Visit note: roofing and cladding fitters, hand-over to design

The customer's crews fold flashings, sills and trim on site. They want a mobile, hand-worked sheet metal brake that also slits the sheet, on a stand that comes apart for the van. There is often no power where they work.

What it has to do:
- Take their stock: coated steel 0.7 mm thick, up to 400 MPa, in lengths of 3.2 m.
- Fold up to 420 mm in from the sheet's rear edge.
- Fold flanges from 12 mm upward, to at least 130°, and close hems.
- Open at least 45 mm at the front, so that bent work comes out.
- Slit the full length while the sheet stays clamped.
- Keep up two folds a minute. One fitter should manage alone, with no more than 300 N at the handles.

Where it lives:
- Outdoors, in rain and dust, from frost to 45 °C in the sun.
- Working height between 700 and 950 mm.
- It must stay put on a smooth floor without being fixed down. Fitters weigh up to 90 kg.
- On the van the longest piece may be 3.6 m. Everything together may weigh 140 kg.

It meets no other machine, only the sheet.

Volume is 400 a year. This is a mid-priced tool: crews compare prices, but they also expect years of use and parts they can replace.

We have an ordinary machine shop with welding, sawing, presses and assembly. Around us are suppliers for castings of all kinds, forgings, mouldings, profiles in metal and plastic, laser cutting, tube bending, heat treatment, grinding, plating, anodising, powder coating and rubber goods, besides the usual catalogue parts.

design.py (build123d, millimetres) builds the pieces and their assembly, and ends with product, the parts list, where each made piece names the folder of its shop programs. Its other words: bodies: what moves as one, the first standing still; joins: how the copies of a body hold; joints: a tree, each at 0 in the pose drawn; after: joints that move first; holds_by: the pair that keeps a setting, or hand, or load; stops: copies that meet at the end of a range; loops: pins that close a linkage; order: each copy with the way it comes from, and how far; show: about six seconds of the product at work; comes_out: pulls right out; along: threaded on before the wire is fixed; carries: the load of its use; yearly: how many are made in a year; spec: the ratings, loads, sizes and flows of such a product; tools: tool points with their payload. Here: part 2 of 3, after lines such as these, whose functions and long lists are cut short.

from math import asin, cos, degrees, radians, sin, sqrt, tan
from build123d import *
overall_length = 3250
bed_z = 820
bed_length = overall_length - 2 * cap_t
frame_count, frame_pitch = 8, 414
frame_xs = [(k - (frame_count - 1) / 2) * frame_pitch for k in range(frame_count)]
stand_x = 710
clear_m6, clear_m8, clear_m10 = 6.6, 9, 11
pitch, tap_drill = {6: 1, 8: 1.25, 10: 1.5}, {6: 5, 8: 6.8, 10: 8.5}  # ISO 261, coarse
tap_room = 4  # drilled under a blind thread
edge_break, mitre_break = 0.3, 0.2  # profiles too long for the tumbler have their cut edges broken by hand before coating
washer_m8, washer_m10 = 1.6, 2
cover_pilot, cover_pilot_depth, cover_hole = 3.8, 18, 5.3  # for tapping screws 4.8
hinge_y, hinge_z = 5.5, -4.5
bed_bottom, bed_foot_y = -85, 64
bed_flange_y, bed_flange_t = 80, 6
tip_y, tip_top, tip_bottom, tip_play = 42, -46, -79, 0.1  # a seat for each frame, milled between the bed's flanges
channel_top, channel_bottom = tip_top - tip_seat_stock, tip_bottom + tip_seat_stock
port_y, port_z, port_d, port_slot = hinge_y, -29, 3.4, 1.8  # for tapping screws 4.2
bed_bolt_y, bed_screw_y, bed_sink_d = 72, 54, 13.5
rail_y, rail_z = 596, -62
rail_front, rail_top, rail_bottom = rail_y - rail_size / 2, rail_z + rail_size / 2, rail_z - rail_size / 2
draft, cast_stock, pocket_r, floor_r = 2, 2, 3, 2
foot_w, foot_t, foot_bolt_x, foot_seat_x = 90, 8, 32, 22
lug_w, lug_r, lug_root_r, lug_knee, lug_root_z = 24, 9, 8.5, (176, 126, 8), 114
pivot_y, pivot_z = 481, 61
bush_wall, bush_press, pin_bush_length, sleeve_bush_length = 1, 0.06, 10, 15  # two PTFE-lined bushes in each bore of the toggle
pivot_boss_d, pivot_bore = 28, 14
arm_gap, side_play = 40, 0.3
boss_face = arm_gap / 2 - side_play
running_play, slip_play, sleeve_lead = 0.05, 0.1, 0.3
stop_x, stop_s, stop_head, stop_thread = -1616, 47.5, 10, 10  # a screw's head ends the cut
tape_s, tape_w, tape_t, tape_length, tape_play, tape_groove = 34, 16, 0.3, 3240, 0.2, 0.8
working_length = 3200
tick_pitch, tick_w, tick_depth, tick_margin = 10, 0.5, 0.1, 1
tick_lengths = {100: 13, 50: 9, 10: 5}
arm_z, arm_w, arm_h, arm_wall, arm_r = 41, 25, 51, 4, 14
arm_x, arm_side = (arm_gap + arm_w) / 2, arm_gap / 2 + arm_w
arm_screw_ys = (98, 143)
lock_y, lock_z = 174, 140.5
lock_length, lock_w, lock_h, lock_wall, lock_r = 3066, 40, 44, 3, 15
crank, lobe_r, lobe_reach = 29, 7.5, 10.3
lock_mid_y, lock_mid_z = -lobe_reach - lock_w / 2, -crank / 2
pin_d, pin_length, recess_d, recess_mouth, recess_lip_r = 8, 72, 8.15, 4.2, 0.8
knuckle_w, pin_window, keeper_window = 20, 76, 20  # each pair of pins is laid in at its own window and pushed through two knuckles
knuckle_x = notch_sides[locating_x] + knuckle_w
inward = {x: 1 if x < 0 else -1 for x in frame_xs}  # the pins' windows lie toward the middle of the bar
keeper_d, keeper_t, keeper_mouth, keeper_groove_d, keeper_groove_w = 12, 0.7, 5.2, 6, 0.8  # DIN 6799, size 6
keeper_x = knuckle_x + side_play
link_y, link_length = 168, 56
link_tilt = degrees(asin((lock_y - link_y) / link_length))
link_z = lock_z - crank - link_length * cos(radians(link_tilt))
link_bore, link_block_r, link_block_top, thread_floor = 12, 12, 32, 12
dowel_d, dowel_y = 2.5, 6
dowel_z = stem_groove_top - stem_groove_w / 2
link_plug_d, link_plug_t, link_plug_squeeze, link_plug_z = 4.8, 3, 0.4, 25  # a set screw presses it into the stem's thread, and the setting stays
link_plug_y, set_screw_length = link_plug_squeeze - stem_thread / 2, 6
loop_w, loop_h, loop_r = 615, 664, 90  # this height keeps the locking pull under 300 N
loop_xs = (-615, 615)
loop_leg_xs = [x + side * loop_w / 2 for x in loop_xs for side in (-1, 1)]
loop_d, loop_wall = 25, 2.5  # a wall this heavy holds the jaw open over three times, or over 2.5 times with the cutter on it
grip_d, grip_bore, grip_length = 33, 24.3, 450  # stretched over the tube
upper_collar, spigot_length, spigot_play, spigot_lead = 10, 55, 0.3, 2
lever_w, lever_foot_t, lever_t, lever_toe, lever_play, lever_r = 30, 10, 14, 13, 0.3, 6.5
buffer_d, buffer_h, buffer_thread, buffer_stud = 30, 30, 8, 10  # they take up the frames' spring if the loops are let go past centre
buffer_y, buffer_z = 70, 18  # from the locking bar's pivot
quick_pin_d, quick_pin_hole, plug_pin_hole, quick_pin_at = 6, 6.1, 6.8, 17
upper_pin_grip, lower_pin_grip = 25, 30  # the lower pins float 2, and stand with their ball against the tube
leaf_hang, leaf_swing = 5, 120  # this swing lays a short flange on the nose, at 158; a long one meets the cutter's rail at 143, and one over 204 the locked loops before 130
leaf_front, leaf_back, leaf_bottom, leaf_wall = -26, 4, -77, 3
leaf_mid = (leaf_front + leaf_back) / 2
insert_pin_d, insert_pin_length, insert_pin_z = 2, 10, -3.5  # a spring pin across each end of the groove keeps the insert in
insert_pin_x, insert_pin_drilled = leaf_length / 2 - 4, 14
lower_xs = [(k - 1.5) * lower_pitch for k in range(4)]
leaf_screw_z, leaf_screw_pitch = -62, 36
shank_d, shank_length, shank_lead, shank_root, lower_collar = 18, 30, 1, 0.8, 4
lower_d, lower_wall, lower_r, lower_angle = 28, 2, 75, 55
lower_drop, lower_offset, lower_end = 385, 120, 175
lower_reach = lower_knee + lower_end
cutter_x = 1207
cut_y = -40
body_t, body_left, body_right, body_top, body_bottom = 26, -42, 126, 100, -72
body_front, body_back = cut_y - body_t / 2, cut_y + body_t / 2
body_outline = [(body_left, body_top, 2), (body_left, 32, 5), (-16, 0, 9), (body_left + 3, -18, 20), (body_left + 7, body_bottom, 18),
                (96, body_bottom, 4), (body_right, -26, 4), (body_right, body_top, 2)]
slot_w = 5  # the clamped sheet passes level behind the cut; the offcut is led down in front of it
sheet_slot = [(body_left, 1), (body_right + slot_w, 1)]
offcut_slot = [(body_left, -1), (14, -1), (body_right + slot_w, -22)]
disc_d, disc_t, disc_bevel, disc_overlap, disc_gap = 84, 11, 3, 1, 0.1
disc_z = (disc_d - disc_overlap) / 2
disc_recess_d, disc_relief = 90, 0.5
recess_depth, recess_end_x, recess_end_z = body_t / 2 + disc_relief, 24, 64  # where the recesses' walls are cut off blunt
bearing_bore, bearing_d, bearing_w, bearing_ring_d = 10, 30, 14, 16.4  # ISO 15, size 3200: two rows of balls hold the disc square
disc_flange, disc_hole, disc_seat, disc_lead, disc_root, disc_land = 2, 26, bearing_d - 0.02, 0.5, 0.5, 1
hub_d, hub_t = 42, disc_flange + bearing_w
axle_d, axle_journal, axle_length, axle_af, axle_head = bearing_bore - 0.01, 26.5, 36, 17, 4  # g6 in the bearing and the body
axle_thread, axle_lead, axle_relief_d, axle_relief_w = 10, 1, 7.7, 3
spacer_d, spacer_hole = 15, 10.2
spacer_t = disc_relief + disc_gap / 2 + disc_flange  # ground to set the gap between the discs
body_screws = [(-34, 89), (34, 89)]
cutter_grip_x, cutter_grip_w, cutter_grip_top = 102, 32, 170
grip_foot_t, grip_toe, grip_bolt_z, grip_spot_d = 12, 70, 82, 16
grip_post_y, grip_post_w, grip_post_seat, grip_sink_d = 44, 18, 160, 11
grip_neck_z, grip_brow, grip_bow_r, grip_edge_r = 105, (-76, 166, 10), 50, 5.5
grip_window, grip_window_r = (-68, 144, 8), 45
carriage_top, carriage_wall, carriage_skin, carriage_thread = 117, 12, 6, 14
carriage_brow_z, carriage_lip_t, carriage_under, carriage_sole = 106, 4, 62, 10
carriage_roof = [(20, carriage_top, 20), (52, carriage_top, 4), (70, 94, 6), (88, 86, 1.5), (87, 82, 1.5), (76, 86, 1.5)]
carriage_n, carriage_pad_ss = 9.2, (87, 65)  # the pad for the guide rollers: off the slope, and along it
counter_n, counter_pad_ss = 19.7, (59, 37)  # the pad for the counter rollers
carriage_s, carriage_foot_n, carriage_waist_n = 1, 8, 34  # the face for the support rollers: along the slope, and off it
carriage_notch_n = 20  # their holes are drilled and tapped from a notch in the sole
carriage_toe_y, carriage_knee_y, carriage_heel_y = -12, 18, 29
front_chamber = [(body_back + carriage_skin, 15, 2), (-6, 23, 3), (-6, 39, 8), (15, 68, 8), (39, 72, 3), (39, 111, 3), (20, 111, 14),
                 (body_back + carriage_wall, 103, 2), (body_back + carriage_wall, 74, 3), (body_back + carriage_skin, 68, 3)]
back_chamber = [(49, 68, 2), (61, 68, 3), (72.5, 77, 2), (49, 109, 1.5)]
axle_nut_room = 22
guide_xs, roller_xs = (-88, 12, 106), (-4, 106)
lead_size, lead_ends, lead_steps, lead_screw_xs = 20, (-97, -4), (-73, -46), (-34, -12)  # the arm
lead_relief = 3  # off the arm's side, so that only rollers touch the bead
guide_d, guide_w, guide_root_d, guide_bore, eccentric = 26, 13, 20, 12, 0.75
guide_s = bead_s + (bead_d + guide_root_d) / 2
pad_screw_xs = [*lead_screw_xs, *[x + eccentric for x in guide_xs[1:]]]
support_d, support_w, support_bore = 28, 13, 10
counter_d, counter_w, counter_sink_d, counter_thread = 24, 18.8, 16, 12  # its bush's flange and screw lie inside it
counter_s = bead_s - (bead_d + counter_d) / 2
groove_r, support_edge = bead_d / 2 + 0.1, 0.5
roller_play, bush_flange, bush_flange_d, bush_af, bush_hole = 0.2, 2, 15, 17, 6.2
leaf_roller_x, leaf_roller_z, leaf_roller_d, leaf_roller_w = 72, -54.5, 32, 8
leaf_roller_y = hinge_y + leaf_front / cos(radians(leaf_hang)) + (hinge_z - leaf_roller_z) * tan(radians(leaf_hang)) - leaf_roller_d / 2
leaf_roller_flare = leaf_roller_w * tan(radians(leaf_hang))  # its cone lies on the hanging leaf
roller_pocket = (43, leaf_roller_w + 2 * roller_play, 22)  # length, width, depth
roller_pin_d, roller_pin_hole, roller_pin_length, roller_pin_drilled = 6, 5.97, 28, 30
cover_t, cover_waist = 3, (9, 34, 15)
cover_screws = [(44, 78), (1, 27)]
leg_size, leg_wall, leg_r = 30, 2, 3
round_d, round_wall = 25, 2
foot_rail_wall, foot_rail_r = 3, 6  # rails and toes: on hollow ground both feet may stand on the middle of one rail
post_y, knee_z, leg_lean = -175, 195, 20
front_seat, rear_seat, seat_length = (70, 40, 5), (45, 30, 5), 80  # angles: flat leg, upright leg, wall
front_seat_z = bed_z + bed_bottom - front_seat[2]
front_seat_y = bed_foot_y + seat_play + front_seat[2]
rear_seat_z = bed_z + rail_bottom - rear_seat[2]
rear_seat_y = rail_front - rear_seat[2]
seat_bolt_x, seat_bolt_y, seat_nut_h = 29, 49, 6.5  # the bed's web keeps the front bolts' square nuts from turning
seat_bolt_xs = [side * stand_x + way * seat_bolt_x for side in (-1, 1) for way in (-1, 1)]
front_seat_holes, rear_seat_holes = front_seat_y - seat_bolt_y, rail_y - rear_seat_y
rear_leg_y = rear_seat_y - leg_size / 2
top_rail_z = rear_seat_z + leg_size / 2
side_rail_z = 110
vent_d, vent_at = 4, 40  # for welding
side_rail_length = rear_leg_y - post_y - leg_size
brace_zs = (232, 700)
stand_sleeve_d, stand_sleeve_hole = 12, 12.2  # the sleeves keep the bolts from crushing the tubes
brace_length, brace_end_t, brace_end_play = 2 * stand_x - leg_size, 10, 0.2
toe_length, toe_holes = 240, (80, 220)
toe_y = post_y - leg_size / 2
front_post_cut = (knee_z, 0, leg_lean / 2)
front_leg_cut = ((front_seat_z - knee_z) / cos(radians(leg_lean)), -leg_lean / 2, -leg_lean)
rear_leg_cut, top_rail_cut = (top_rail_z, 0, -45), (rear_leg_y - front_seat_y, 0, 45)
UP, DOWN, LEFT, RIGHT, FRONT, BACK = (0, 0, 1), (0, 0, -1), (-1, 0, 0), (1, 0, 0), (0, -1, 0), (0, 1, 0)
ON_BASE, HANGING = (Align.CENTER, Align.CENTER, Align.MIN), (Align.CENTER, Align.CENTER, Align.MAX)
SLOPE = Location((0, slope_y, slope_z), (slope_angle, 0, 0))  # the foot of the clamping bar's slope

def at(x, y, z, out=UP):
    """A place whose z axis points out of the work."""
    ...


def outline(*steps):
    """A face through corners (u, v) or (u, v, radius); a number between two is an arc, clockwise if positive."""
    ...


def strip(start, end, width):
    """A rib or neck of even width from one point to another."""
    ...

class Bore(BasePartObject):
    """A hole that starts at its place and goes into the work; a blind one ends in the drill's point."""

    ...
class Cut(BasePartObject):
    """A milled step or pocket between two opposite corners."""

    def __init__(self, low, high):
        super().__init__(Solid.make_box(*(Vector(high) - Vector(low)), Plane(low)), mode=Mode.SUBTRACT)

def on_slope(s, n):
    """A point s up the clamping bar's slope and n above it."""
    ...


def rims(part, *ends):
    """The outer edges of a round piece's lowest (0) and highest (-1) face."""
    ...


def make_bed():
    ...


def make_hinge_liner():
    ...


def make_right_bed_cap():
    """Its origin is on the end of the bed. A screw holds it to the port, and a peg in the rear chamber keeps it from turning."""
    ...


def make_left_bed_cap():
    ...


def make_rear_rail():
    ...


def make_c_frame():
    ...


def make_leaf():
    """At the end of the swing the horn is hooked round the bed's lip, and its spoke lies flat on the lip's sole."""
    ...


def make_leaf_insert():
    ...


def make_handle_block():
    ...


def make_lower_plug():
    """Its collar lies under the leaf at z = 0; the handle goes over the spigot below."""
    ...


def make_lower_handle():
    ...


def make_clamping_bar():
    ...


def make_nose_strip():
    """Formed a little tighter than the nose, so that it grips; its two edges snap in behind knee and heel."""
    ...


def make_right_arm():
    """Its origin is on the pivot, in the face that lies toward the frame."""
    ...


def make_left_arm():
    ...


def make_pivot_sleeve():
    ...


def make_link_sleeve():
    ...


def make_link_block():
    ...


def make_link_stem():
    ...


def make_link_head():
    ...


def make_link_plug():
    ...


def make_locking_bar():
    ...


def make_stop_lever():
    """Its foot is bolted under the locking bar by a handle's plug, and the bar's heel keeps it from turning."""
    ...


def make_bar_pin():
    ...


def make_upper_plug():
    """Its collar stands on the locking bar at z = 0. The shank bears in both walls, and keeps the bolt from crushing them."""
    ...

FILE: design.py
def make_upper_handle():
    with BuildPart() as handle:
        with BuildLine(Plane.XZ):
            FilletPolyline((-loop_w / 2, 0), (-loop_w / 2, loop_h), (loop_w / 2, loop_h), (loop_w / 2, 0), radius=loop_r)
        with BuildSketch():
            with Locations((-loop_w / 2, 0)):
                Circle(loop_d / 2)
                Circle(loop_d / 2 - loop_wall, mode=Mode.SUBTRACT)
        sweep()
        with Locations(at(0, 0, quick_pin_at, RIGHT)):
            Hole(quick_pin_hole / 2)
    return handle.part


def ring(outside, inside, length):
    with BuildPart() as tube:
        Cylinder(outside / 2, length, align=ON_BASE)
        Hole(inside / 2)
    return tube.part


def make_handle_grip():
    return ring(grip_d, grip_bore, grip_length)


# ================================================================ cutter
def disc_recess(z, slot):
    """The room for one disc, and the slot that leads its side of the sheet away."""
    with BuildSketch() as recess:
        with Locations((0, z)):
            Circle(disc_recess_d / 2)
        for start, end in zip(slot, slot[1:]):
            SlotCenterPoint((Vector(start) + Vector(end)) / 2, end, slot_w)
        add(strip((0, slot[0][1]), (0, z), 2 * recess_end_x))
    return recess.sketch


def make_blade_body():
    front, back = Plane.XZ.offset(-body_front), Plane.XZ.offset(-body_back)
    with BuildPart() as body:
        with BuildSketch(back):
            add(outline(*body_outline))
        extrude(amount=body_t)
        with BuildSketch(front):
            add(disc_recess(disc_z, offcut_slot))
            add(outline((0, disc_z), (0, recess_end_z), (body_left, recess_end_z), (body_left, disc_z)))
        extrude(amount=recess_depth, dir=BACK, mode=Mode.SUBTRACT)
        with BuildSketch(back):
            add(disc_recess(-disc_z, sheet_slot))
        extrude(amount=recess_depth, dir=FRONT, mode=Mode.SUBTRACT)
        with BuildSketch(back):
            with Locations((leaf_roller_x, leaf_roller_z)):
                SlotOverall(*roller_pocket[:2])
        extrude(amount=roller_pocket[2], mode=Mode.SUBTRACT)
        with Locations(*[at(0, body_front, z, FRONT) for z in (disc_z, -disc_z)]):
            Bore(bearing_bore, body_t)
        with Locations(at(leaf_roller_x, leaf_roller_y, body_bottom, DOWN)):
            Bore(roller_pin_hole, roller_pin_drilled, blind=True)
        with Locations(*[at(x, body_front, z, FRONT) for x, z in body_screws]):
            Bore(clear_m6, body_t)
        with Locations(at(cutter_grip_x, body_front, grip_bolt_z, FRONT)):
            Bore(clear_m8, body_t)
    return body.part


def carriage_corners(waist, *notch):
    """From the roof down over the rollers' pads, under the box, and round the foot."""
    return [*carriage_roof, *[(*on_slope(s, carriage_n), 2) for s in carriage_pad_ss],
            *[(*on_slope(s, counter_n), 2) for s in counter_pad_ss], (carriage_heel_y, carriage_under, 3),
            (carriage_knee_y, carriage_under, 8), waist, (*on_slope(carriage_s, carriage_foot_n), 1),
            (*on_slope(carriage_s - carriage_wall, carriage_foot_n), 1), *notch, (body_back, carriage_sole, 2)]


def make_carriage():
    notch = (*on_slope(carriage_s - carriage_wall, carriage_notch_n), 1), (carriage_toe_y, carriage_sole, 3)
    with BuildPart() as carriage:
        with BuildSketch(Plane.YZ.offset(body_left)):
            add(outline((body_back, body_top), (body_front, body_top, 0.5), (body_front, body_top + carriage_lip_t, 1),
                        (body_back, carriage_brow_z, 10), *carriage_corners((*on_slope(carriage_s, carriage_waist_n), 1), *notch)))
            add([outline(*chamber) for chamber in (front_chamber, back_chamber)], mode=Mode.SUBTRACT)
        extrude(amount=body_right - body_left)
        with Locations(*[at(x, body_back, z, FRONT) for x, z in body_screws]):
            Bore(6, carriage_wall)  # M6
        with Locations(at(cutter_grip_x, body_back, grip_bolt_z, FRONT)):
            Bore(8, carriage_wall)  # M8
        with Locations(*[SLOPE * at(x, guide_s, carriage_n, DOWN) for x in pad_screw_xs]):
            Bore(6, carriage_wall)  # M6
        with Locations(at(0, body_back, disc_z, FRONT)):
            Bore(axle_nut_room, carriage_skin)
        with Locations(at(cutter_grip_x, grip_post_y, carriage_top)):
            Bore(6, carriage_thread)  # M6
            Bore(tap_drill[6], carriage_thread + tap_room, blind=True)
        with Locations(*[SLOPE * at(x, carriage_s, support_d / 2, BACK) for x in roller_xs]):
            Bore(6, carriage_wall)  # M6
        with Locations(*[SLOPE * at(x, counter_s, counter_n, DOWN) for x in roller_xs]):
            Bore(6, counter_thread)  # M6
            Bore(tap_drill[6], counter_thread + tap_room, blind=True)
        with Locations(*[at(x, y, z, out) for x, out in ((body_left, LEFT), (body_right, RIGHT)) for y, z in cover_screws]):
            Bore(cover_pilot, cover_pilot_depth, blind=True)
    return carriage.part


def make_roller_arm():
    """Its root lies under the carriage's pad at z = 0; its head carries that face on to the leading guide roller."""
    (tip, root), (under, over), half = lead_ends, lead_steps, lead_size / 2
    with BuildPart() as arm:
        with BuildSketch(Plane.XZ):
            add(outline((tip, 0), (under, 0), (under, -half), (root, -half), (root, 0), (over, 0), (over, half), (tip, half)))
        extrude(amount=half, both=True)
        Cut((under, -half, -half), (root, lead_relief - half, 0))
        with Locations(*[(x, 0, 0) for x in lead_screw_xs]):
            Bore(bush_hole, half)
        with Locations((guide_xs[0] + eccentric, 0, half)):
            Bore(6, half)  # M6
    return arm.part


def make_carriage_cover():
    with BuildPart() as cover:
        with BuildSketch(Plane.YZ):
            add(outline((body_back, carriage_brow_z, 2), *carriage_corners(cover_waist)))
            with Locations(*cover_screws):
                Circle(cover_hole / 2, mode=Mode.SUBTRACT)
        extrude(amount=cover_t / 2, both=True)
    return cover.part


def cutter_grip_casting():
    """Drafted from the parting in its middle, with stock on both seats."""
    foot, sole = body_front - grip_foot_t - cast_stock, body_front + 4
    post_front, post_back, post_sole = grip_post_y - grip_post_w / 2, grip_post_y + grip_post_w / 2, carriage_top - 7
    r = grip_edge_r + 1.5
    with BuildPart() as casting:
        with BuildSketch(Plane.YZ):
            add(outline(
                (sole, grip_toe, r), (foot, grip_toe, r), (foot, grip_neck_z, 2 * r), grip_bow_r, grip_brow,
                (post_back, cutter_grip_top, 10), (post_back, post_sole, r), (post_front, post_sole, r), (post_front, grip_window[1], r),
                grip_window, -grip_window_r, (sole, grip_neck_z, r)))
        extrude(amount=cutter_grip_w / 2, taper=draft)
        fillet(casting.faces().sort_by(Axis.X)[-1].edges(), grip_edge_r)
        mirror(about=Plane.YZ)
    return casting.part


def make_cutter_grip():
    half, spot = cutter_grip_w / 2, 2 * cast_stock
    with BuildPart() as grip:
        add(cutter_grip_casting())
        # Milled seats on the blade body and the carriage
        Cut((-half, body_front, grip_toe), (half, body_front + 10, carriage_top))
        Cut((-half, grip_post_y - grip_post_w, carriage_top - 10), (half, grip_post_y + grip_post_w, carriage_top))
        with Locations(at(0, body_front - grip_foot_t - spot, grip_bolt_z, FRONT)):
            Bore(grip_spot_d, spot)
            Bore(clear_m8, grip_foot_t + spot)
        with Locations(at(0, grip_post_y, cutter_grip_top)):
            Bore(grip_sink_d, cutter_grip_top - grip_post_seat)
            Bore(clear_m6, cutter_grip_top - carriage_top)
    return grip.part


def make_cutting_disc():
    """The cutting face is at z = 0; the rim falls away behind a narrow land."""
    with BuildPart() as disc:
        with BuildSketch(Plane.XZ):
            seat, lip, rim = disc_seat / 2, disc_hole / 2, disc_d / 2  # seat for a 3200 bearing
            add(outline((lip, 0), (rim, 0), (rim, disc_land), (rim - disc_bevel, disc_t), (hub_d / 2, disc_t, shank_root), (hub_d / 2, hub_t),
                        (seat + disc_lead, hub_t), (seat, hub_t - disc_lead), (seat, disc_flange, disc_root), (lip, disc_flange)))
        revolve(axis=Axis.Z)
    return disc.part


def make_disc_axle():
    """Its head lies on the bearing's inner ring at z = 0; the ground journal runs through bearing and spacer into the body."""
    with BuildPart() as axle:
        with BuildSketch(Plane.XZ):
            journal, relief, thread, start = axle_d / 2, axle_relief_d / 2, axle_thread / 2, -axle_journal - axle_relief_w  # M10
            add(outline((0, 0), (journal, 0), (journal, -axle_journal), (relief, -axle_journal), (relief, start), (thread, start),
                        (thread, axle_lead - axle_length), (thread - axle_lead, -axle_length), (0, -axle_length)))
        revolve(axis=Axis.Z)
        with BuildSketch():
            RegularPolygon(axle_af / 2, 6, major_radius=False)
        extrude(amount=axle_head)
    return axle.part


def make_disc_spacer():
    return ring(spacer_d, spacer_hole, spacer_t)


def make_guide_roller():
    with BuildPart() as roller:
        Cylinder(guide_d / 2, guide_w)
        Torus(guide_root_d / 2 + groove_r, groove_r, mode=Mode.SUBTRACT)
        Hole(guide_bore / 2)
    return roller.part


def make_counter_roller():
    with BuildPart() as roller:
        Cylinder(counter_d / 2, counter_w, align=ON_BASE)
        chamfer(rims(roller, 0, -1), support_edge)
        with Locations((0, 0, counter_w)):
            CounterBoreHole(support_bore / 2, counter_sink_d / 2, counter_w - support_w)
    return roller.part


def make_support_roller():
    with BuildPart() as roller:
        Cylinder(support_d / 2, support_w)
        chamfer(rims(roller, 0, -1), support_edge)
        Hole(support_bore / 2)
    return roller.part


def make_leaf_roller():
    with BuildPart() as roller:
        Cone((leaf_roller_d + leaf_roller_flare) / 2, (leaf_roller_d - leaf_roller_flare) / 2, leaf_roller_w)
        Hole((roller_pin_d + slip_play) / 2)
    return roller.part


def make_eccentric_bush():
    length = guide_w + 2 * roller_play
    with BuildPart() as bush:
        Cylinder((guide_bore - slip_play) / 2, length, align=ON_BASE)
        with BuildSketch(Plane.XY.offset(length)):
            RegularPolygon(bush_af / 2, 6, major_radius=False)
        extrude(amount=bush_flange)
        with Locations((eccentric, 0, 0)):
            Hole(bush_hole / 2)
    return bush.part


def make_roller_bush():
    length = support_w + 2 * roller_play
    with BuildPart() as bush:
        Cylinder((support_bore - slip_play) / 2, length, align=ON_BASE)
        with Locations((0, 0, length)):
            Cylinder(bush_flange_d / 2, bush_flange, align=ON_BASE)
        Hole(bush_hole / 2)
    return bush.part


# ================================================================ stand
def square_tube(length, start=0, end=0, wall=leg_wall, r=leg_r):
    """A length of the stand's tube along z; the cuts pass through its axis and lean toward +y by these angles."""
    with BuildPart() as tube:
        with BuildSketch(Plane.XY.offset(-leg_size)):
            RectangleRounded(leg_size, leg_size, r)
            RectangleRounded(leg_size - 2 * wall, leg_size - 2 * wall, r - wall, mode=Mode.SUBTRACT)
        extrude(amount=length + 2 * leg_size)
        split(bisect_by=Plane((0, 0, 0), z_dir=(0, sin(radians(start)), cos(radians(start)))))
        split(bisect_by=Plane((0, 0, length), z_dir=(0, sin(radians(end)), cos(radians(end)))), keep=Keep.BOTTOM)
    return tube.part


def make_front_post():
    return square_tube(*front_post_cut)


def make_front_leg():
    return square_tube(*front_leg_cut)


def make_rear_leg():
    with BuildPart() as leg:
        add(square_tube(*rear_leg_cut))
        with Locations(*[at(leg_size / 2, 0, z, RIGHT) for z in brace_zs]):
            Bore(stand_sleeve_hole, leg_size)
    return leg.part


def make_stand_sleeve():
    return ring(stand_sleeve_d, clear_m8, leg_size)


def make_top_rail():
    return square_tube(*top_rail_cut)


def make_brace():
    with BuildPart() as brace:
        add(square_tube(brace_length))
        chamfer(rims(brace, 0, -1), edge_break)
    return brace.part


def make_brace_end():
    with BuildPart() as plate:
        with BuildSketch():
            side = leg_size - 2 * leg_wall - brace_end_play
            RectangleRounded(side, side, 2)
        extrude(amount=-brace_end_t)
        Bore(8, brace_end_t)  # M8
    return plate.part


def make_side_rail():
    with BuildPart() as rail:
        add(ring(round_d, round_d - 2 * round_wall, side_rail_length))
        with Locations(at(0, round_d / 2, vent_at, BACK)):
            Bore(vent_d, round_d / 2)
    return rail.part


def make_toe():
    with BuildPart() as toe:
        add(square_tube(toe_length, wall=foot_rail_wall, r=foot_rail_r))
        with Locations(*[at(0, 0, z, RIGHT) for z in toe_holes]):
            Hole(stand_sleeve_hole / 2)
    return toe.part


def make_foot_rail():
    with BuildPart() as rail:
        add(square_tube(brace_length, wall=foot_rail_wall, r=foot_rail_r))
        chamfer(rims(rail, 0, -1), edge_break)
    return rail.part


def make_foot_rail_end():
    with BuildPart() as plate:
        with BuildSketch():
            side = leg_size - 2 * foot_rail_wall - brace_end_play
            RectangleRounded(side, side, 4)
        extrude(amount=-brace_end_t)
        Bore(8, brace_end_t)  # M8
    return plate.part


def seat_angle(flat, upright, wall, hole_y):
    with BuildPart() as seat:
        with BuildSketch(Plane.YZ):
            Rectangle(flat, wall, align=Align.MIN)
            Rectangle(wall, upright, align=Align.MIN)
        extrude(amount=seat_length / 2, both=True)
        with Locations(*[at(side * seat_bolt_x, hole_y, wall) for side in (-1, 1)]):
            Bore(clear_m8, wall)
    return seat.part


def make_front_seat():
    return seat_angle(*front_seat, front_seat_holes)


def make_rear_seat():
    return seat_angle(*rear_seat, rear_seat_holes)


# ================================================================ bought parts
across_flats = {8: 13, 10: 16}


def shank(d, length):
    with BuildPart() as rod:
        Cylinder(d / 2, length, align=HANGING)
        chamfer(rims(rod, 0), 0.6)
    return rod.part


def hexagon(af, height):
    """A bolt's head or a nut, with its corners turned off."""
    corner = af / sqrt(3)
    with BuildPart() as blank:
        Cylinder(corner + 0.1, height, align=ON_BASE)
        chamfer(rims(blank, 0, -1), corner - af / 2)
        with BuildSketch():
            RegularPolygon(corner, 6)
        extrude(amount=height, mode=Mode.INTERSECT)
    return blank.part


def key_socket(af, top, depth):
    with BuildPart() as socket:
        with BuildSketch(Plane.XY.offset(top)):
            RegularPolygon(af / 2, 6, major_radius=False)
        extrude(amount=-depth)
    return socket.part


def hex_bolt(d, length):  # ISO 4017
    with BuildPart() as bolt:
        add(shank(d, length))
        add(hexagon(across_flats[d], {8: 5.3, 10: 6.4}[d]))
    return bolt.part


def cap_screw(d, length):  # ISO 4762
    head, key = {6: (10, 5), 8: (13, 6)}[d]
    with BuildPart() as screw:
        Cylinder(head / 2, d, align=ON_BASE)
        chamfer(rims(screw, -1), d / 10)
        add(shank(d, length))
        add(key_socket(key, d, 0.55 * d), mode=Mode.SUBTRACT)
    return screw.part


def button_screw(d, length):  # ISO 7380
    rim, height, key = 0.875 * d, 0.55 * d, {6: 4, 8: 5, 10: 6}[d]
    with BuildPart() as screw:
        with BuildSketch(Plane.XZ):
            add(outline((0, 0), (rim, 0), (rim, 0.15 * height), -0.8 * d, (0.4 * rim, height), (0, height)))
        revolve(axis=Axis.Z)
        add(shank(d, length))
        add(key_socket(key, height, 0.6 * height), mode=Mode.SUBTRACT)
    return screw.part


def countersunk_screw(d, length):  # ISO 10642
    with BuildPart() as screw:
        Cone(d / 2, 1.12 * d, 0.62 * d, align=HANGING)
        add(shank(d, length))
        add(key_socket(4, 0, 0.44 * d), mode=Mode.SUBTRACT)
    return screw.part


def tapping_screw(d, length):
    height = 0.83 * d
    with BuildPart() as screw:
        with BuildSketch(Plane.XZ):
            add(outline((0, -length), (0.1 * d, -length), (d / 2, 0.8 * d - length), (d / 2, 0),
                        (0.95 * d, 0), (0.95 * d, height, 0.35 * d), (0, height)))
        revolve(axis=Axis.Z)
        with BuildSketch(Plane.XY.offset(height)):
            Rectangle(d, d / 5)
            Rectangle(d / 5, d)
        extrude(amount=-0.45 * d, mode=Mode.SUBTRACT)
    return screw.part


def lock_nut(d):  # ISO 7040
    height, collar, overall = {8: (6.8, 12.2, 9.2), 10: (8.4, 15, 11.4)}[d]
    with BuildPart() as nut:
        Cylinder(collar / 2, overall, align=ON_BASE)
        fillet(rims(nut, -1), d / 8)
        add(hexagon(across_flats[d], height))
        Hole(d / 2)
    return nut.part


def plain_nut(d, height):  # ISO 4035
    with BuildPart() as nut:
        add(hexagon(across_flats[d], height))
        Hole(d / 2)
    return nut.part


def square_nut(d, height):  # DIN 557
    af = across_flats[d]
    with BuildPart() as nut:
        with BuildSketch(Plane.XZ):
            add(outline((0, 0), (af, 0), (af, height - af / 2 * tan(radians(30))), (af / 2 - 0.2, height), (0, height)))
        revolve(axis=Axis.Z)
        Box(af, af, height, align=ON_BASE, mode=Mode.INTERSECT)
        Hole(d / 2)
    return nut.part


def wing_nut():  # DIN 315, M8
    with BuildPart() as nut:
        with BuildSketch(Plane.XZ):
            add(outline((0, 3.7), (7, 3.7), (20, 13.5, 4), (20, 20.8, 4), (13, 20.8, 3), (6, 10.4), (0, 10.4)))
        extrude(amount=1.6, both=True)
        mirror(about=Plane.YZ)
        Cone(8, 6.4, 10.4, align=ON_BASE)
        Hole(8 / 2)
    return nut.part


def set_screw(d, length):  # ISO 4026
    with BuildPart() as screw:
        add(shank(d, length))
        add(key_socket(d / 2, 0, 0.39 * length), mode=Mode.SUBTRACT)
    return screw.part


def e_clip():  # DIN 6799, open toward +x
    with BuildPart() as clip:
        add(ring(keeper_d, keeper_groove_d, keeper_t))
        Cut((0, -keeper_mouth / 2, 0), (keeper_d, keeper_mouth / 2, keeper_t))
    return clip.part


def dowel(d, length):
    with BuildPart() as pin:
        Cylinder(d / 2, length, align=ON_BASE)
        chamfer(rims(pin, 0, -1), d / 10)
    return pin.part


def pull_dowel(d, length):  # ISO 8733
    with BuildPart() as pin:
        add(dowel(d, length))
        with Locations(at(0, 0, 0, DOWN)):
            Bore(4, 8, blind=True)  # M4
    return pin.part


def spring_pin(d, length):  # ISO 8752, a little over its hole
    with BuildPart() as pin:
        add(dowel(d + 0.08, length))
        Hole(0.3 * d)
    return pin.part


def bearing_outer_ring():
    """The outer ring with its seals, which lie a little below the faces."""
    with BuildPart() as outer:
        add(ring(bearing_d, bearing_ring_d + 0.2, bearing_w))
        chamfer(rims(outer, 0, -1), 0.6)
        with Locations(at(0, 0, bearing_w), at(0, 0, 0, DOWN)):
            Bore(bearing_d - 6, 0.3)
    return outer.part


def quick_pin(grip):
    """A ball detent pin along -x from its head, with the pull ring hanging."""
    with BuildPart() as pin:
        with Locations(at(0, 0, 0, RIGHT)):
            add(shank(quick_pin_d, grip + 6))
            Cylinder(4.5, 9, align=ON_BASE)
        with Locations((-grip - 0.8, 0, quick_pin_d / 2 - 1.1)):
            Sphere(1.5)
        with Locations(at(14, 0, -8.5, FRONT)):
            Torus(12, 0.9)
    return pin.part


def tape_ticks():
    """Place and length of each tick."""
    return [(mark - working_length / 2, next(length for every, length in tick_lengths.items() if mark % every == 0))
            for mark in range(0, working_length + 1, tick_pitch)]


def measuring_tape():
    with BuildPart() as tape:
        Box(tape_length, tape_w, tape_t, align=HANGING)
        for length in tick_lengths.values():
            with Locations(*[(x, tick_margin - tape_w / 2, 0) for x, tick in tape_ticks() if tick == length]):
                Cut((-tick_w / 2, 0, -tick_depth), (tick_w / 2, length, 0))
    return tape.part


def wrapped_bush(bore, length):  # ISO 3547, a little over its H7 seat
    with BuildPart() as bush:
        Cylinder((bore + bush_press) / 2 + bush_wall, length, align=HANGING)
        chamfer(rims(bush, 0, -1), 0.4)
        Hole(bore / 2)
    return bush.part


def rubber_buffer():
    with BuildPart() as buffer:
        Cylinder(buffer_d / 2, buffer_h, align=ON_BASE)
        fillet(rims(buffer, -1), 1)
        add(shank(buffer_thread, buffer_stud))  # M8
    return buffer.part


def square_plug(size, wall, r, head):
    with BuildPart() as plug:
        with BuildSketch():
            RectangleRounded(size, size, r)
        extrude(amount=head)
        fillet(rims(plug, -1), head / 2)
        with BuildSketch():
            side = size + 0.08 - 2 * wall
            RectangleRounded(side, side, r)
            RectangleRounded(side - 4, side - 4, r - 2, mode=Mode.SUBTRACT)
        extrude(amount=-12)
    return plug.part


def tube_plug(d, wall, head):
    with BuildPart() as plug:
        Cylinder(d / 2, head, align=ON_BASE)
        fillet(rims(plug, -1), head / 2)
        Cylinder((d + 0.08) / 2 - wall, 12, align=HANGING)
        Cylinder(d / 2 - wall - 2, 12, align=HANGING, mode=Mode.SUBTRACT)
    return plug.part


# ================================================================ places
brake = Location((0, 0, bed_z))
slope = brake * SLOPE
hinge = brake * Location((0, hinge_y, hinge_z), (leaf_hang, 0, 0))
lock = brake * Location((0, lock_y, lock_z))
links = [brake * Location((x, link_y, link_z), (-link_tilt, 0, 0)) for x in frame_xs]
sockets = [hinge * Location((x, leaf_mid, leaf_bottom)) for x in lower_xs]
loop_seat = lock * Location((0, lock_mid_y, lobe_r))
cutter = brake * Location((cutter_x, 0, 0))
discs = [cutter * at(0, cut_y - disc_gap / 2, disc_z, FRONT), cutter * at(0, cut_y + disc_gap / 2, -disc_z, BACK)]
guide_seats = [slope * Location((cutter_x + x, guide_s, carriage_n), (180, 0, 0)) for x in guide_xs]
roller_arm = slope * Pos(cutter_x, guide_s, carriage_n)
counter_seats = [slope * at(cutter_x + x, counter_s, counter_n, DOWN) for x in roller_xs]
support_seats = [slope * at(cutter_x + x, carriage_s, support_d / 2, BACK) for x in roller_xs]
guide_rollers = [seat * Pos(Z=roller_play + guide_w / 2) for seat in guide_seats]
counter_rollers = [seat * Pos(Z=roller_play) for seat in counter_seats]
support_rollers = [seat * Pos(Z=roller_play + support_w / 2) for seat in support_seats]
leaf_roller = cutter * Location((leaf_roller_x, leaf_roller_y, leaf_roller_z))
sides = ((-1, LEFT), (1, RIGHT))
frame_bolts = [brake * at(x + side * foot_bolt_x, rail_y, rail_top + foot_t) for x in frame_xs for side, _ in sides]
bed_bolts = [brake * at(x, bed_bolt_y, tip_top + bed_flange_t) for x in frame_xs]
handle_bolts = [loop_seat * at(x, 0, -lock_h - lever_foot_t, DOWN) for x in loop_leg_xs]
under_front_seats = [at(x, seat_bolt_y, front_seat_z, DOWN) for x in seat_bolt_xs]
under_rear_seats = [at(x, rail_y, rear_seat_z, DOWN) for x in seat_bolt_xs]
stand_bolts = [place for side, out in sides for place in (
    *[at(side * (stand_x + leg_size / 2), rear_leg_y, z, out) for z in brace_zs],
    *[at(side * (stand_x + leg_size / 2), toe_y - along, leg_size / 2, out) for along in toe_holes])]

if __name__ == "__main__":
    c_frame, left_arm, right_arm = make_c_frame(), make_left_arm(), make_right_arm()
    pivot_sleeve, link_sleeve, bar_pin, keeper = make_pivot_sleeve(), make_link_sleeve(), make_bar_pin(), e_clip()
    link_block, link_stem, link_head, link_plug = make_link_block(), make_link_stem(), make_link_head(), make_link_plug()
    upper_plug, upper_handle, handle_grip = make_upper_plug(), make_upper_handle(), make_handle_grip()
    handle_block, lower_plug, lower_handle = make_handle_block(), make_lower_plug(), make_lower_handle()
    cutting_disc, disc_spacer, disc_axle = make_cutting_disc(), make_disc_spacer(), make_disc_axle()
    carriage_cover, counter_roller = make_carriage_cover(), make_counter_roller()
    guide_roller, support_roller, eccentric_bush, roller_bush = make_guide_roller(), make_support_roller(), make_eccentric_bush(), make_roller_bush()
    front_post, front_leg, rear_leg, top_rail = make_front_post(), make_front_leg(), make_rear_leg(), make_top_rail()
    side_rail, toe, front_angle, rear_angle = make_side_rail(), make_toe(), make_front_seat(), make_rear_seat()
    stand_sleeve = make_stand_sleeve()
    brace, brace_end, foot_rail, foot_rail_end = make_brace(), make_brace_end(), make_foot_rail(), make_foot_rail_end()
    washer_8, washer_10, nut_8, nut_10 = ring(16, 8.4, washer_m8), ring(20, 10.5, washer_m10), lock_nut(8), lock_nut(10)
    frame_bolt, bed_bolt, stand_bolt, pivot_bolt, handle_bolt = hex_bolt(8, 20), hex_bolt(8, 25), hex_bolt(8, 45), hex_bolt(10, 110), hex_bolt(10, 16)
    link_bolt, leaf_screw = cap_screw(8, 110), button_screw(8, 20)
    body_screw, roller_screw, lead_screw = button_screw(6, 40), button_screw(6, 25), button_screw(6, 20)
    arm_screw, bed_screw = cap_screw(8, 16), countersunk_screw(6, 20)
    stem_screw, link_dowel, insert_pin = set_screw(6, set_screw_length), spring_pin(dowel_d, lug_w), spring_pin(insert_pin_d, insert_pin_length)
    port_screw, cover_screw = tapping_screw(4.2, 19), tapping_screw(4.8, 19)
    bed_nut, rail_bolt, rail_nut, axle_nut = square_nut(8, seat_nut_h), hex_bolt(8, 60), wing_nut(), plain_nut(axle_thread, 5)
    toe_plug, handle_cap = square_plug(leg_size, foot_rail_wall, foot_rail_r, 3), tube_plug(lower_d, lower_wall, 1.5)
    upper_pin, lower_pin = quick_pin(upper_pin_grip), quick_pin(lower_pin_grip)
    pin_bush, link_bush = wrapped_bush(pin_d, pin_bush_length), wrapped_bush(link_bore, sleeve_bush_length)
    pivot_bush, stop_lever, stop_buffer = wrapped_bush(pivot_bore, sleeve_bush_length), make_stop_lever(), rubber_buffer()
    inner_ring, outer_ring = ring(bearing_ring_d, bearing_bore, bearing_w), bearing_outer_ring()

    assembly = Compound(children=[
        brake * make_bed(),  # Bed-1
        brake * make_hinge_liner(),  # Hinge liner-1
        brake * Pos(X=-bed_length / 2) * make_left_bed_cap(),  # Left bed cap-1
        brake * Pos(X=bed_length / 2) * make_right_bed_cap(),  # Right bed cap-1
        *[brake * at(side * overall_length / 2, port_y, port_z, out) * port_screw for side, out in sides],  # Cap screw
        brake * Location((0, rail_y, rail_z)) * make_rear_rail(),  # Rear rail-1
        *[brake * Pos(X=x) * c_frame for x in frame_xs],  # C frame
        *[brake * at(x + side * boss_face, pivot_y, pivot_z, out) * pivot_bush for side, out in sides for x in frame_xs],  # Pivot bush
        *[lock * at(x + side * lug_w / 2, 0, z, out) * pin_bush for z in (0, -crank) for side, out in sides for x in frame_xs],  # Pin bush
        *[place * washer_8 for place in frame_bolts],  # Frame washer
        *[place * Pos(Z=washer_m8) * frame_bolt for place in frame_bolts],  # Frame bolt
        *[place * washer_8 for place in bed_bolts],  # Bed washer
        *[place * Pos(Z=washer_m8) * bed_bolt for place in bed_bolts],  # Bed bolt
        *[brake * at(x, bed_screw_y, bed_bottom, DOWN) * bed_screw for x in frame_xs],  # Bed screw

        hinge * make_leaf(),  # Leaf-1
        hinge * make_leaf_insert(),  # Leaf insert-1
        *[hinge * at(side * insert_pin_x, leaf_front, insert_pin_z, BACK) * insert_pin for side, _ in sides],  # Insert pin
        *[hinge * Pos(X=x) * handle_block for x in lower_xs],  # Handle block
        *[place * lower_plug for place in sockets],  # Lower plug
        *[hinge * at(x + k * leaf_screw_pitch, leaf_front, leaf_screw_z, FRONT) * leaf_screw for x in lower_xs for k in (-1, 0, 1)],  # Leaf screw
        *[place * Pos(Z=-lower_collar) * lower_handle for place in sockets],  # Lower handle
        *[place * at(0, -lower_offset, -lower_collar - lower_reach, DOWN) * handle_cap for place in sockets],  # Handle cap
        *[place * Location((lower_pin_grip - lower_d / 2, 0, -lower_collar - quick_pin_at)) * lower_pin
          for place in (sockets[0] * Rot(Z=180), *sockets[1:])],  # Lower quick pin

        brake * make_clamping_bar(),  # Clamping bar-1
        brake * make_nose_strip(),  # Nose strip-1

        slope * Pos(0, tape_s, tape_t - tape_groove) * measuring_tape(),  # Tape-1
        slope * Pos(stop_x, stop_s) * cap_screw(6, stop_thread),  # Stop screw-1
        *[brake * Location((x - arm_gap / 2, pivot_y, pivot_z)) * left_arm for x in frame_xs],  # Left arm
        *[brake * Location((x + arm_gap / 2, pivot_y, pivot_z)) * right_arm for x in frame_xs],  # Right arm
        *[brake * at(x + side * arm_x, y, arm_z + arm_wall) * arm_screw for x in frame_xs for side, _ in sides for y in arm_screw_ys],  # Arm screw
        *[brake * at(x, pivot_y, pivot_z, RIGHT) * pivot_sleeve for x in frame_xs],  # Pivot sleeve
        *[brake * at(x + side * arm_side, pivot_y, pivot_z, out) * washer_10 for side, out in sides for x in frame_xs],  # Pivot washer
        *[brake * at(x + arm_side + washer_m10, pivot_y, pivot_z, RIGHT) * pivot_bolt for x in frame_xs],  # Pivot bolt
        *[brake * at(x - arm_side - washer_m10, pivot_y, pivot_z, LEFT) * nut_10 for x in frame_xs],  # Pivot nut
        *[brake * at(x, link_y, link_z, RIGHT) * link_sleeve for x in frame_xs],  # Link sleeve
        *[brake * at(x + side * arm_side, link_y, link_z, out) * washer_8 for side, out in sides for x in frame_xs],  # Link washer
        *[brake * at(x + arm_side + washer_m8, link_y, link_z, RIGHT) * link_bolt for x in frame_xs],  # Link bolt
        *[brake * at(x - arm_side - washer_m8, link_y, link_z, LEFT) * nut_8 for x in frame_xs],  # Link nut

        *[place * link_block for place in links],  # Link block
        *[place * at(side * boss_face, 0, 0, out) * link_bush for side, out in sides for place in links],  # Link bush
        *[place * link_stem for place in links],  # Link stem
        *[place * link_head for place in links],  # Link head
        *[place * at(0, link_plug_y, link_plug_z, FRONT) * link_plug for place in links],  # Link plug
        *[place * at(-lug_w / 2, dowel_y, dowel_z, RIGHT) * link_dowel for place in links],  # Link dowel
        *[place * at(0, link_plug_y - link_plug_t - set_screw_length, link_plug_z, FRONT) * stem_screw for place in links],  # Stem set screw

        lock * make_locking_bar(),  # Locking bar-1
        *[lock * at(x, 0, z, RIGHT) * bar_pin for x in frame_xs for z in (0, -crank)],  # Bar pin
        *[lock * Location(Plane((x + side * keeper_x, 0, z), FRONT, out)) * keeper
          for x in frame_xs for z in (0, -crank) for side, out in sides],  # Keeper
        *[loop_seat * Pos(X=x) * upper_plug for x in loop_leg_xs],  # Upper plug
        *[lock * Pos(X=x) * stop_lever for x in loop_leg_xs],  # Stop lever
        *[lock * at(x, buffer_y, buffer_z, DOWN) * stop_buffer for x in loop_leg_xs],  # Stop buffer
        *[place * washer_10 for place in handle_bolts],  # Handle washer
        *[place * Pos(Z=washer_m10) * handle_bolt for place in handle_bolts],  # Handle bolt
        *[loop_seat * Location((x, 0, upper_collar)) * upper_handle for x in loop_xs],  # Upper handle
        *[loop_seat * at(x - grip_length / 2, 0, upper_collar + loop_h, RIGHT) * handle_grip for x in loop_xs],  # Handle grip
        *[loop_seat * Location((x - loop_d / 2, 0, upper_collar + quick_pin_at), (0, 0, 180)) * upper_pin for x in loop_leg_xs],  # Upper quick pin

        cutter * make_carriage(),  # Carriage-1
        cutter * make_blade_body(),  # Blade body-1
        *[cutter * at(x, body_front, z, FRONT) * body_screw for x, z in body_screws],  # Body screw
        cutter * Pos(X=cutter_grip_x) * make_cutter_grip(),  # Cutter grip-1
        cutter * at(cutter_grip_x, body_front - grip_foot_t, grip_bolt_z, FRONT) * button_screw(8, 50),  # Grip foot screw-1
        cutter * at(cutter_grip_x, grip_post_y, grip_post_seat) * cap_screw(6, 55),  # Grip post screw-1
        *[cutter * Pos(X=x) * carriage_cover for x in (body_left - cover_t / 2, body_right + cover_t / 2)],  # Carriage cover
        *[cutter * at(x, y, z, out) * cover_screw
          for x, out in ((body_left - cover_t, LEFT), (body_right + cover_t, RIGHT)) for y, z in cover_screws],  # Cover screw
        *[place * cutting_disc for place in discs],  # Cutting disc
        *[place * Pos(Z=disc_flange) * outer_ring for place in discs],  # Bearing outer ring
        *[place * Pos(Z=disc_flange) * inner_ring for place in discs],  # Bearing inner ring
        *[place * Pos(Z=disc_flange - spacer_t) * disc_spacer for place in discs],  # Disc spacer
        *[place * Pos(Z=hub_t) * disc_axle for place in discs],  # Disc axle
        *[place * at(0, 0, -(body_t + disc_gap) / 2, DOWN) * axle_nut for place in discs],  # Axle nut
        roller_arm * make_roller_arm(),  # Roller arm-1
        *[roller_arm * at(x, 0, -lead_size / 2, DOWN) * lead_screw for x in lead_screw_xs],  # Roller arm screw
        *[place * guide_roller for place in guide_rollers],  # Guide roller
        *[place * eccentric_bush for place in guide_seats],  # Eccentric bush
        *[place * Location((eccentric, 0, guide_w + 2 * roller_play + bush_flange)) * roller_screw for place in guide_seats],  # Guide screw
        *[place * support_roller for place in support_rollers],  # Support roller
        *[place * counter_roller for place in counter_rollers],  # Counter roller
        *[place * roller_bush for place in support_seats + counter_seats],  # Roller bush
        *[place * Pos(Z=support_w + 2 * roller_play + bush_flange) * roller_screw for place in support_seats + counter_seats],  # Support screw
        leaf_roller * make_leaf_roller(),  # Leaf roller-1
        cutter * Location((leaf_roller_x, leaf_roller_y, body_bottom)) * pull_dowel(roller_pin_d, roller_pin_length),  # Roller pin-1

        *[Location((side * stand_x, post_y, 0)) * front_post for side, _ in sides],  # Front post
        *[Location((side * stand_x, post_y, knee_z), (-leg_lean, 0, 0)) * front_leg for side, _ in sides],  # Front leg
        *[Location((side * stand_x, rear_leg_y, 0)) * rear_leg for side, _ in sides],  # Rear leg
        *[Location((side * stand_x, front_seat_y, top_rail_z), (-90, 0, 0)) * top_rail for side, _ in sides],  # Top rail
        *[Location((side * stand_x, post_y + leg_size / 2, side_rail_z), (-90, 0, 0)) * side_rail for side, _ in sides],  # Side rail
        *[Location((side * stand_x, toe_y, leg_size / 2), (90, 0, 0)) * toe for side, _ in sides],  # Toe
        *[at(side * stand_x, toe_y - toe_length, leg_size / 2, FRONT) * toe_plug for side, _ in sides],  # Toe plug
        *[Location((side * stand_x, front_seat_y, front_seat_z), (0, 0, 180)) * front_angle for side, _ in sides],  # Front seat
        *[Location((side * stand_x, rear_seat_y, rear_seat_z)) * rear_angle for side, _ in sides],  # Rear seat
        *[Location((-brace_length / 2, rear_leg_y, z), (0, 90, 0)) * brace for z in brace_zs],  # Brace
        *[Location((side * brace_length / 2, rear_leg_y, z), (0, side * 90, 0)) * brace_end for z in brace_zs for side, _ in sides],  # Brace end
        *[Location((-brace_length / 2, toe_y - along, leg_size / 2), (0, 90, 0)) * foot_rail for along in toe_holes],  # Foot rail
        *[Location((side * brace_length / 2, toe_y - along, leg_size / 2), (0, side * 90, 0)) * foot_rail_end
          for along in toe_holes for side, _ in sides],  # Foot rail end
        *[place * Pos(Z=-leg_size) * stand_sleeve for place in stand_bolts],  # Stand sleeve
        *[place * washer_8 for place in stand_bolts],  # Stand washer
        *[place * Pos(Z=washer_m8) * stand_bolt for place in stand_bolts],  # Stand bolt
        *[brake * Location((x, seat_bolt_y, channel_bottom)) * bed_nut for x in seat_bolt_xs],  # Front seat nut
        *[place * Pos(Z=washer_m8) * bed_bolt for place in under_front_seats],  # Front seat bolt
        *[brake * Location((x, rail_y, rail_top)) * rail_bolt for x in seat_bolt_xs],  # Rear seat bolt
        *[place * washer_8 for place in under_front_seats + under_rear_seats],  # Seat washer
        *[place * Pos(Z=washer_m8) * rail_nut for place in under_rear_seats],  # Seat wing nut
    ])


# ================================================================ product
def copies(name, first, last=None):
    """Name-1 to Name-first, or Name-first to Name-last."""
    return [f"{name}-{k}" for k in (range(first, last + 1) if last else range(1, first + 1))]


def put(names, way=None, travel=None):
    step = {"put": [names] if isinstance(names, str) else names}
    return {**step, "from": list(way), "travel": travel} if way else step


def lay(names, *moves):
    """A step with several straight moves, from the place outward."""
    return {**put(names), "path": [list(move) for move in moves]}


def turning(name, on, place):
    """A disc or roller that turns freely about the z axis of its place."""
    return {"name": name, "type": "hinge", "on": on, "moves": name, "at": list(place.position), "axis": list(place.z_axis.direction)}


def cutter_run(x):
    """The cutter so far along its rail, with each disc and roller turned to match."""
    return {"cutter": x, **{name: round(degrees(2 * x / d)) for name, d in rolling.items()}}


def side_frame_steps(k):
    return [put(f"Rear leg-{k}"), put(f"Top rail-{k}", FRONT, 60), put(f"Rear seat-{k}", BACK, 30), put(f"Side rail-{k}", FRONT, 30),
            put(f"Front post-{k}", FRONT, 30), put(f"Front leg-{k}", UP, 30), put(f"Front seat-{k}", UP, 60), put(f"Toe-{k}", FRONT, 30)]


def rail_steps(name, k):
    return [put(f"{name}-{k}"), put(f"{name} end-{2 * k - 1}", LEFT, 30), put(f"{name} end-{2 * k}", RIGHT, 30)]


def frame_steps(k):
    return [put(f"C frame-{k}"), *[put([f"Pivot bush-{n}", f"Pin bush-{n}"], way, 30) for n, way in ((k, LEFT), (k + frame_count, RIGHT))]]


def link_bushes(k):
    """Left and right bush of link k's block, then of its head."""
    return [f"{name}-{k + row * frame_count}" for row, name in enumerate(("Link bush", "Link bush", "Pin bush", "Pin bush"))]


def link_steps(k):
    up, down, front = tuple(links[0].z_axis.direction), tuple(-links[0].z_axis.direction), tuple(-links[0].y_axis.direction)
    return [put(f"Link stem-{k}"), put(f"Link block-{k}", down, 20), put(f"Link plug-{k}", front, 15), put(f"Stem set screw-{k}", front, 10),
            put(f"Link head-{k}", up, 25), put(f"Link dowel-{k}", RIGHT, 35),
            put(link_bushes(k)[::2], LEFT, 20), put(link_bushes(k)[1::2], RIGHT, 20)]


def pin_step(k):
    """Frame k's two pins are laid into their window from behind, and pushed home."""
    way = inward[frame_xs[k - 1]]
    return lay(copies("Bar pin", 2 * k - 1, 2 * k), (way * (knuckle_x + pin_window / 2), 0, 0), (0, 20, 0))


def disc_steps(k, out, back):
    return [put(f"Disc spacer-{k}", out, 30),
            {"group": f"disc {k}", "steps": [put(f"Cutting disc-{k}"), put([f"Bearing outer ring-{k}", f"Bearing inner ring-{k}"], out, 20)]},
            put(f"@disc {k}", out, 30), put(f"Disc axle-{k}", out, 40), put(f"Axle nut-{k}", back, 15)]


stations, both, guides = range(1, frame_count + 1), (1, 2), (1, 2, 3)
link_parts = ("Link block", "Link stem", "Link head", "Link plug", "Link dowel", "Stem set screw")
side_frame_welds = [("Rear leg", "Top rail"), ("Rear leg", "Rear seat"), ("Rear leg", "Side rail"), ("Front post", "Side rail"),
                    ("Front post", "Front leg"), ("Front post", "Toe"), ("Front leg", "Front seat"), ("Top rail", "Front seat")]
under_leaf, before_leaf = tuple(-hinge.z_axis.direction), tuple(-hinge.y_axis.direction)
off_slope, under_slope, up_slope = (tuple(place.z_axis.direction) for place in (slope, guide_seats[0], support_seats[0]))
cutter_end = stop_x + sqrt((counter_d + stop_head) ** 2 / 4 - (stop_s - counter_s) ** 2) - roller_xs[0] - cutter_x  # the edges cross 2 past the sheet
cutter_off_right = overall_length / 2 - cutter_x - lead_ends[0] + 20
full_length = overall_length + 20
rolling = {"leaf roller": leaf_roller_d,  # rolling diameters, negative where a run toward +x turns the hinge backward
           **{f"guide roller {k}": guide_root_d for k in guides},
           **{f"{name} {k}": d for name, d in (("disc", -disc_d), ("counter roller", -counter_d), ("support roller", support_d)) for k in both}}

EXTRUDED, MACHINED, CAST, ACETAL, NYLON = "aluminium 6063-T6", "aluminium 6061-T6", "aluminium A356", "acetal (POM)", "PA6"
STEEL, STRONG, TURNED, TOUGH = "mild steel S235", "structural steel S355", "free-cutting steel 11SMnPb30", "steel C45"
TEMPERED = "alloy steel 42CrMo4"  # as sold, about 30 HRC
# With 18.1 kN at the nose the C frames bear 81 MPa at the throat; aged to T51 they yield at 120
made = {
    "Bed": (EXTRUDED, "aluminium"), "Hinge liner": ("PVC", "black plastic"), "Rear rail": (EXTRUDED, "aluminium"), "C frame": (CAST, "aluminium"),
    "Left bed cap": (NYLON, "black plastic"), "Right bed cap": (NYLON, "black plastic"),
    "Leaf": (EXTRUDED, "black hard anodised"), "Leaf insert": ("PVC", "black plastic"), "Handle block": (MACHINED, "aluminium"),
    "Lower plug": (TEMPERED, "zinc steel"), "Lower handle": (STRONG, "zinc steel"),
    "Clamping bar": (EXTRUDED, "aluminium"), "Nose strip": ("stainless steel 304", "stainless steel"),
    "Left arm": (EXTRUDED, "aluminium"), "Right arm": (EXTRUDED, "aluminium"), "Pivot sleeve": (STEEL, "nickel"),
    "Link sleeve": (STEEL, "nickel"), "Link block": (MACHINED, "aluminium"), "Link stem": (TURNED, "zinc steel"),
    "Link head": (MACHINED, "aluminium"), "Link plug": ("rubber PU", "black rubber"),
    "Locking bar": (EXTRUDED, "aluminium"), "Bar pin": (TOUGH, "nickel"), "Stop lever": (MACHINED, "aluminium"),
    "Upper plug": (TEMPERED, "zinc steel"), "Upper handle": (STRONG, "zinc steel"), "Handle grip": ("rubber EPDM", "black rubber"),
    "Carriage": (EXTRUDED, "aluminium"), "Blade body": (MACHINED, "#85858a paint"), "Cutter grip": (CAST, "#85858a paint"),
    "Carriage cover": ("ABS", "black plastic"), "Cutting disc": ("tool steel O1", "steel"), "Disc spacer": (TURNED, "zinc steel"),
    "Guide roller": (ACETAL, "white plastic"), "Support roller": (ACETAL, "white plastic"), "Leaf roller": (ACETAL, "white plastic"),
    "Counter roller": (ACETAL, "white plastic"), "Disc axle": (TURNED, "zinc steel"), "Roller arm": (MACHINED, "aluminium"),
    "Eccentric bush": (TURNED, "zinc steel"), "Roller bush": (TURNED, "zinc steel"), "Stand sleeve": (STEEL, "zinc steel"),
    "Foot rail": (STRONG, "black paint"), "Toe": (STRONG, "black paint"),
    **{name: (STEEL, "black paint") for name in ("Front post", "Front leg", "Rear leg", "Top rail", "Side rail", "Front seat", "Rear seat",
                                                 "Brace", "Brace end", "Foot rail end")},
}
bought = {
    "Cap screw": "TAPPING 4.2x19", "Cover screw": "TAPPING 4.8x19",
    "Front seat bolt": "ISO4017 M8x25", "Rear seat bolt": "ISO4017 M8x60", "Seat wing nut": "DIN315 M8",
    "Frame bolt": "ISO4017 M8x20", "Bed bolt": "ISO4017 M8x25", "Stand bolt": "ISO4017 M8x45", "Bed screw": "ISO10642 M6x20",
    "Frame washer": "ISO7089 M8", "Bed washer": "ISO7089 M8", "Stand washer": "ISO7089 M8", "Seat washer": "ISO7089 M8",
    "Leaf screw": "ISO7380 M8x20", "Arm screw": "ISO4762 M8x16",
    "Pivot bolt": "ISO4017 M10x110", "Pivot washer": "ISO7089 M10", "Pivot nut": "ISO7040 M10",
    "Link bolt": "ISO4762 M8x110", "Link washer": "ISO7089 M8", "Link nut": "ISO7040 M8", "Stem set screw": "ISO4026 M6x6", "Keeper": "DIN6799 6",
    "Handle bolt": "ISO4017 M10x16", "Handle washer": "ISO7089 M10",
    "Body screw": "ISO7380 M6x40", "Grip foot screw": "ISO7380 M8x50", "Grip post screw": "ISO4762 M6x55", "Roller arm screw": "ISO7380 M6x20",
    "Axle nut": "ISO4035 M10", "Guide screw": "ISO7380 M6x25", "Support screw": "ISO7380 M6x25", "Stop screw": "ISO4762 M6x10",
}
unplated = dict.fromkeys(("Stand bolt", "Stand washer", "Keeper"), "blackened steel")
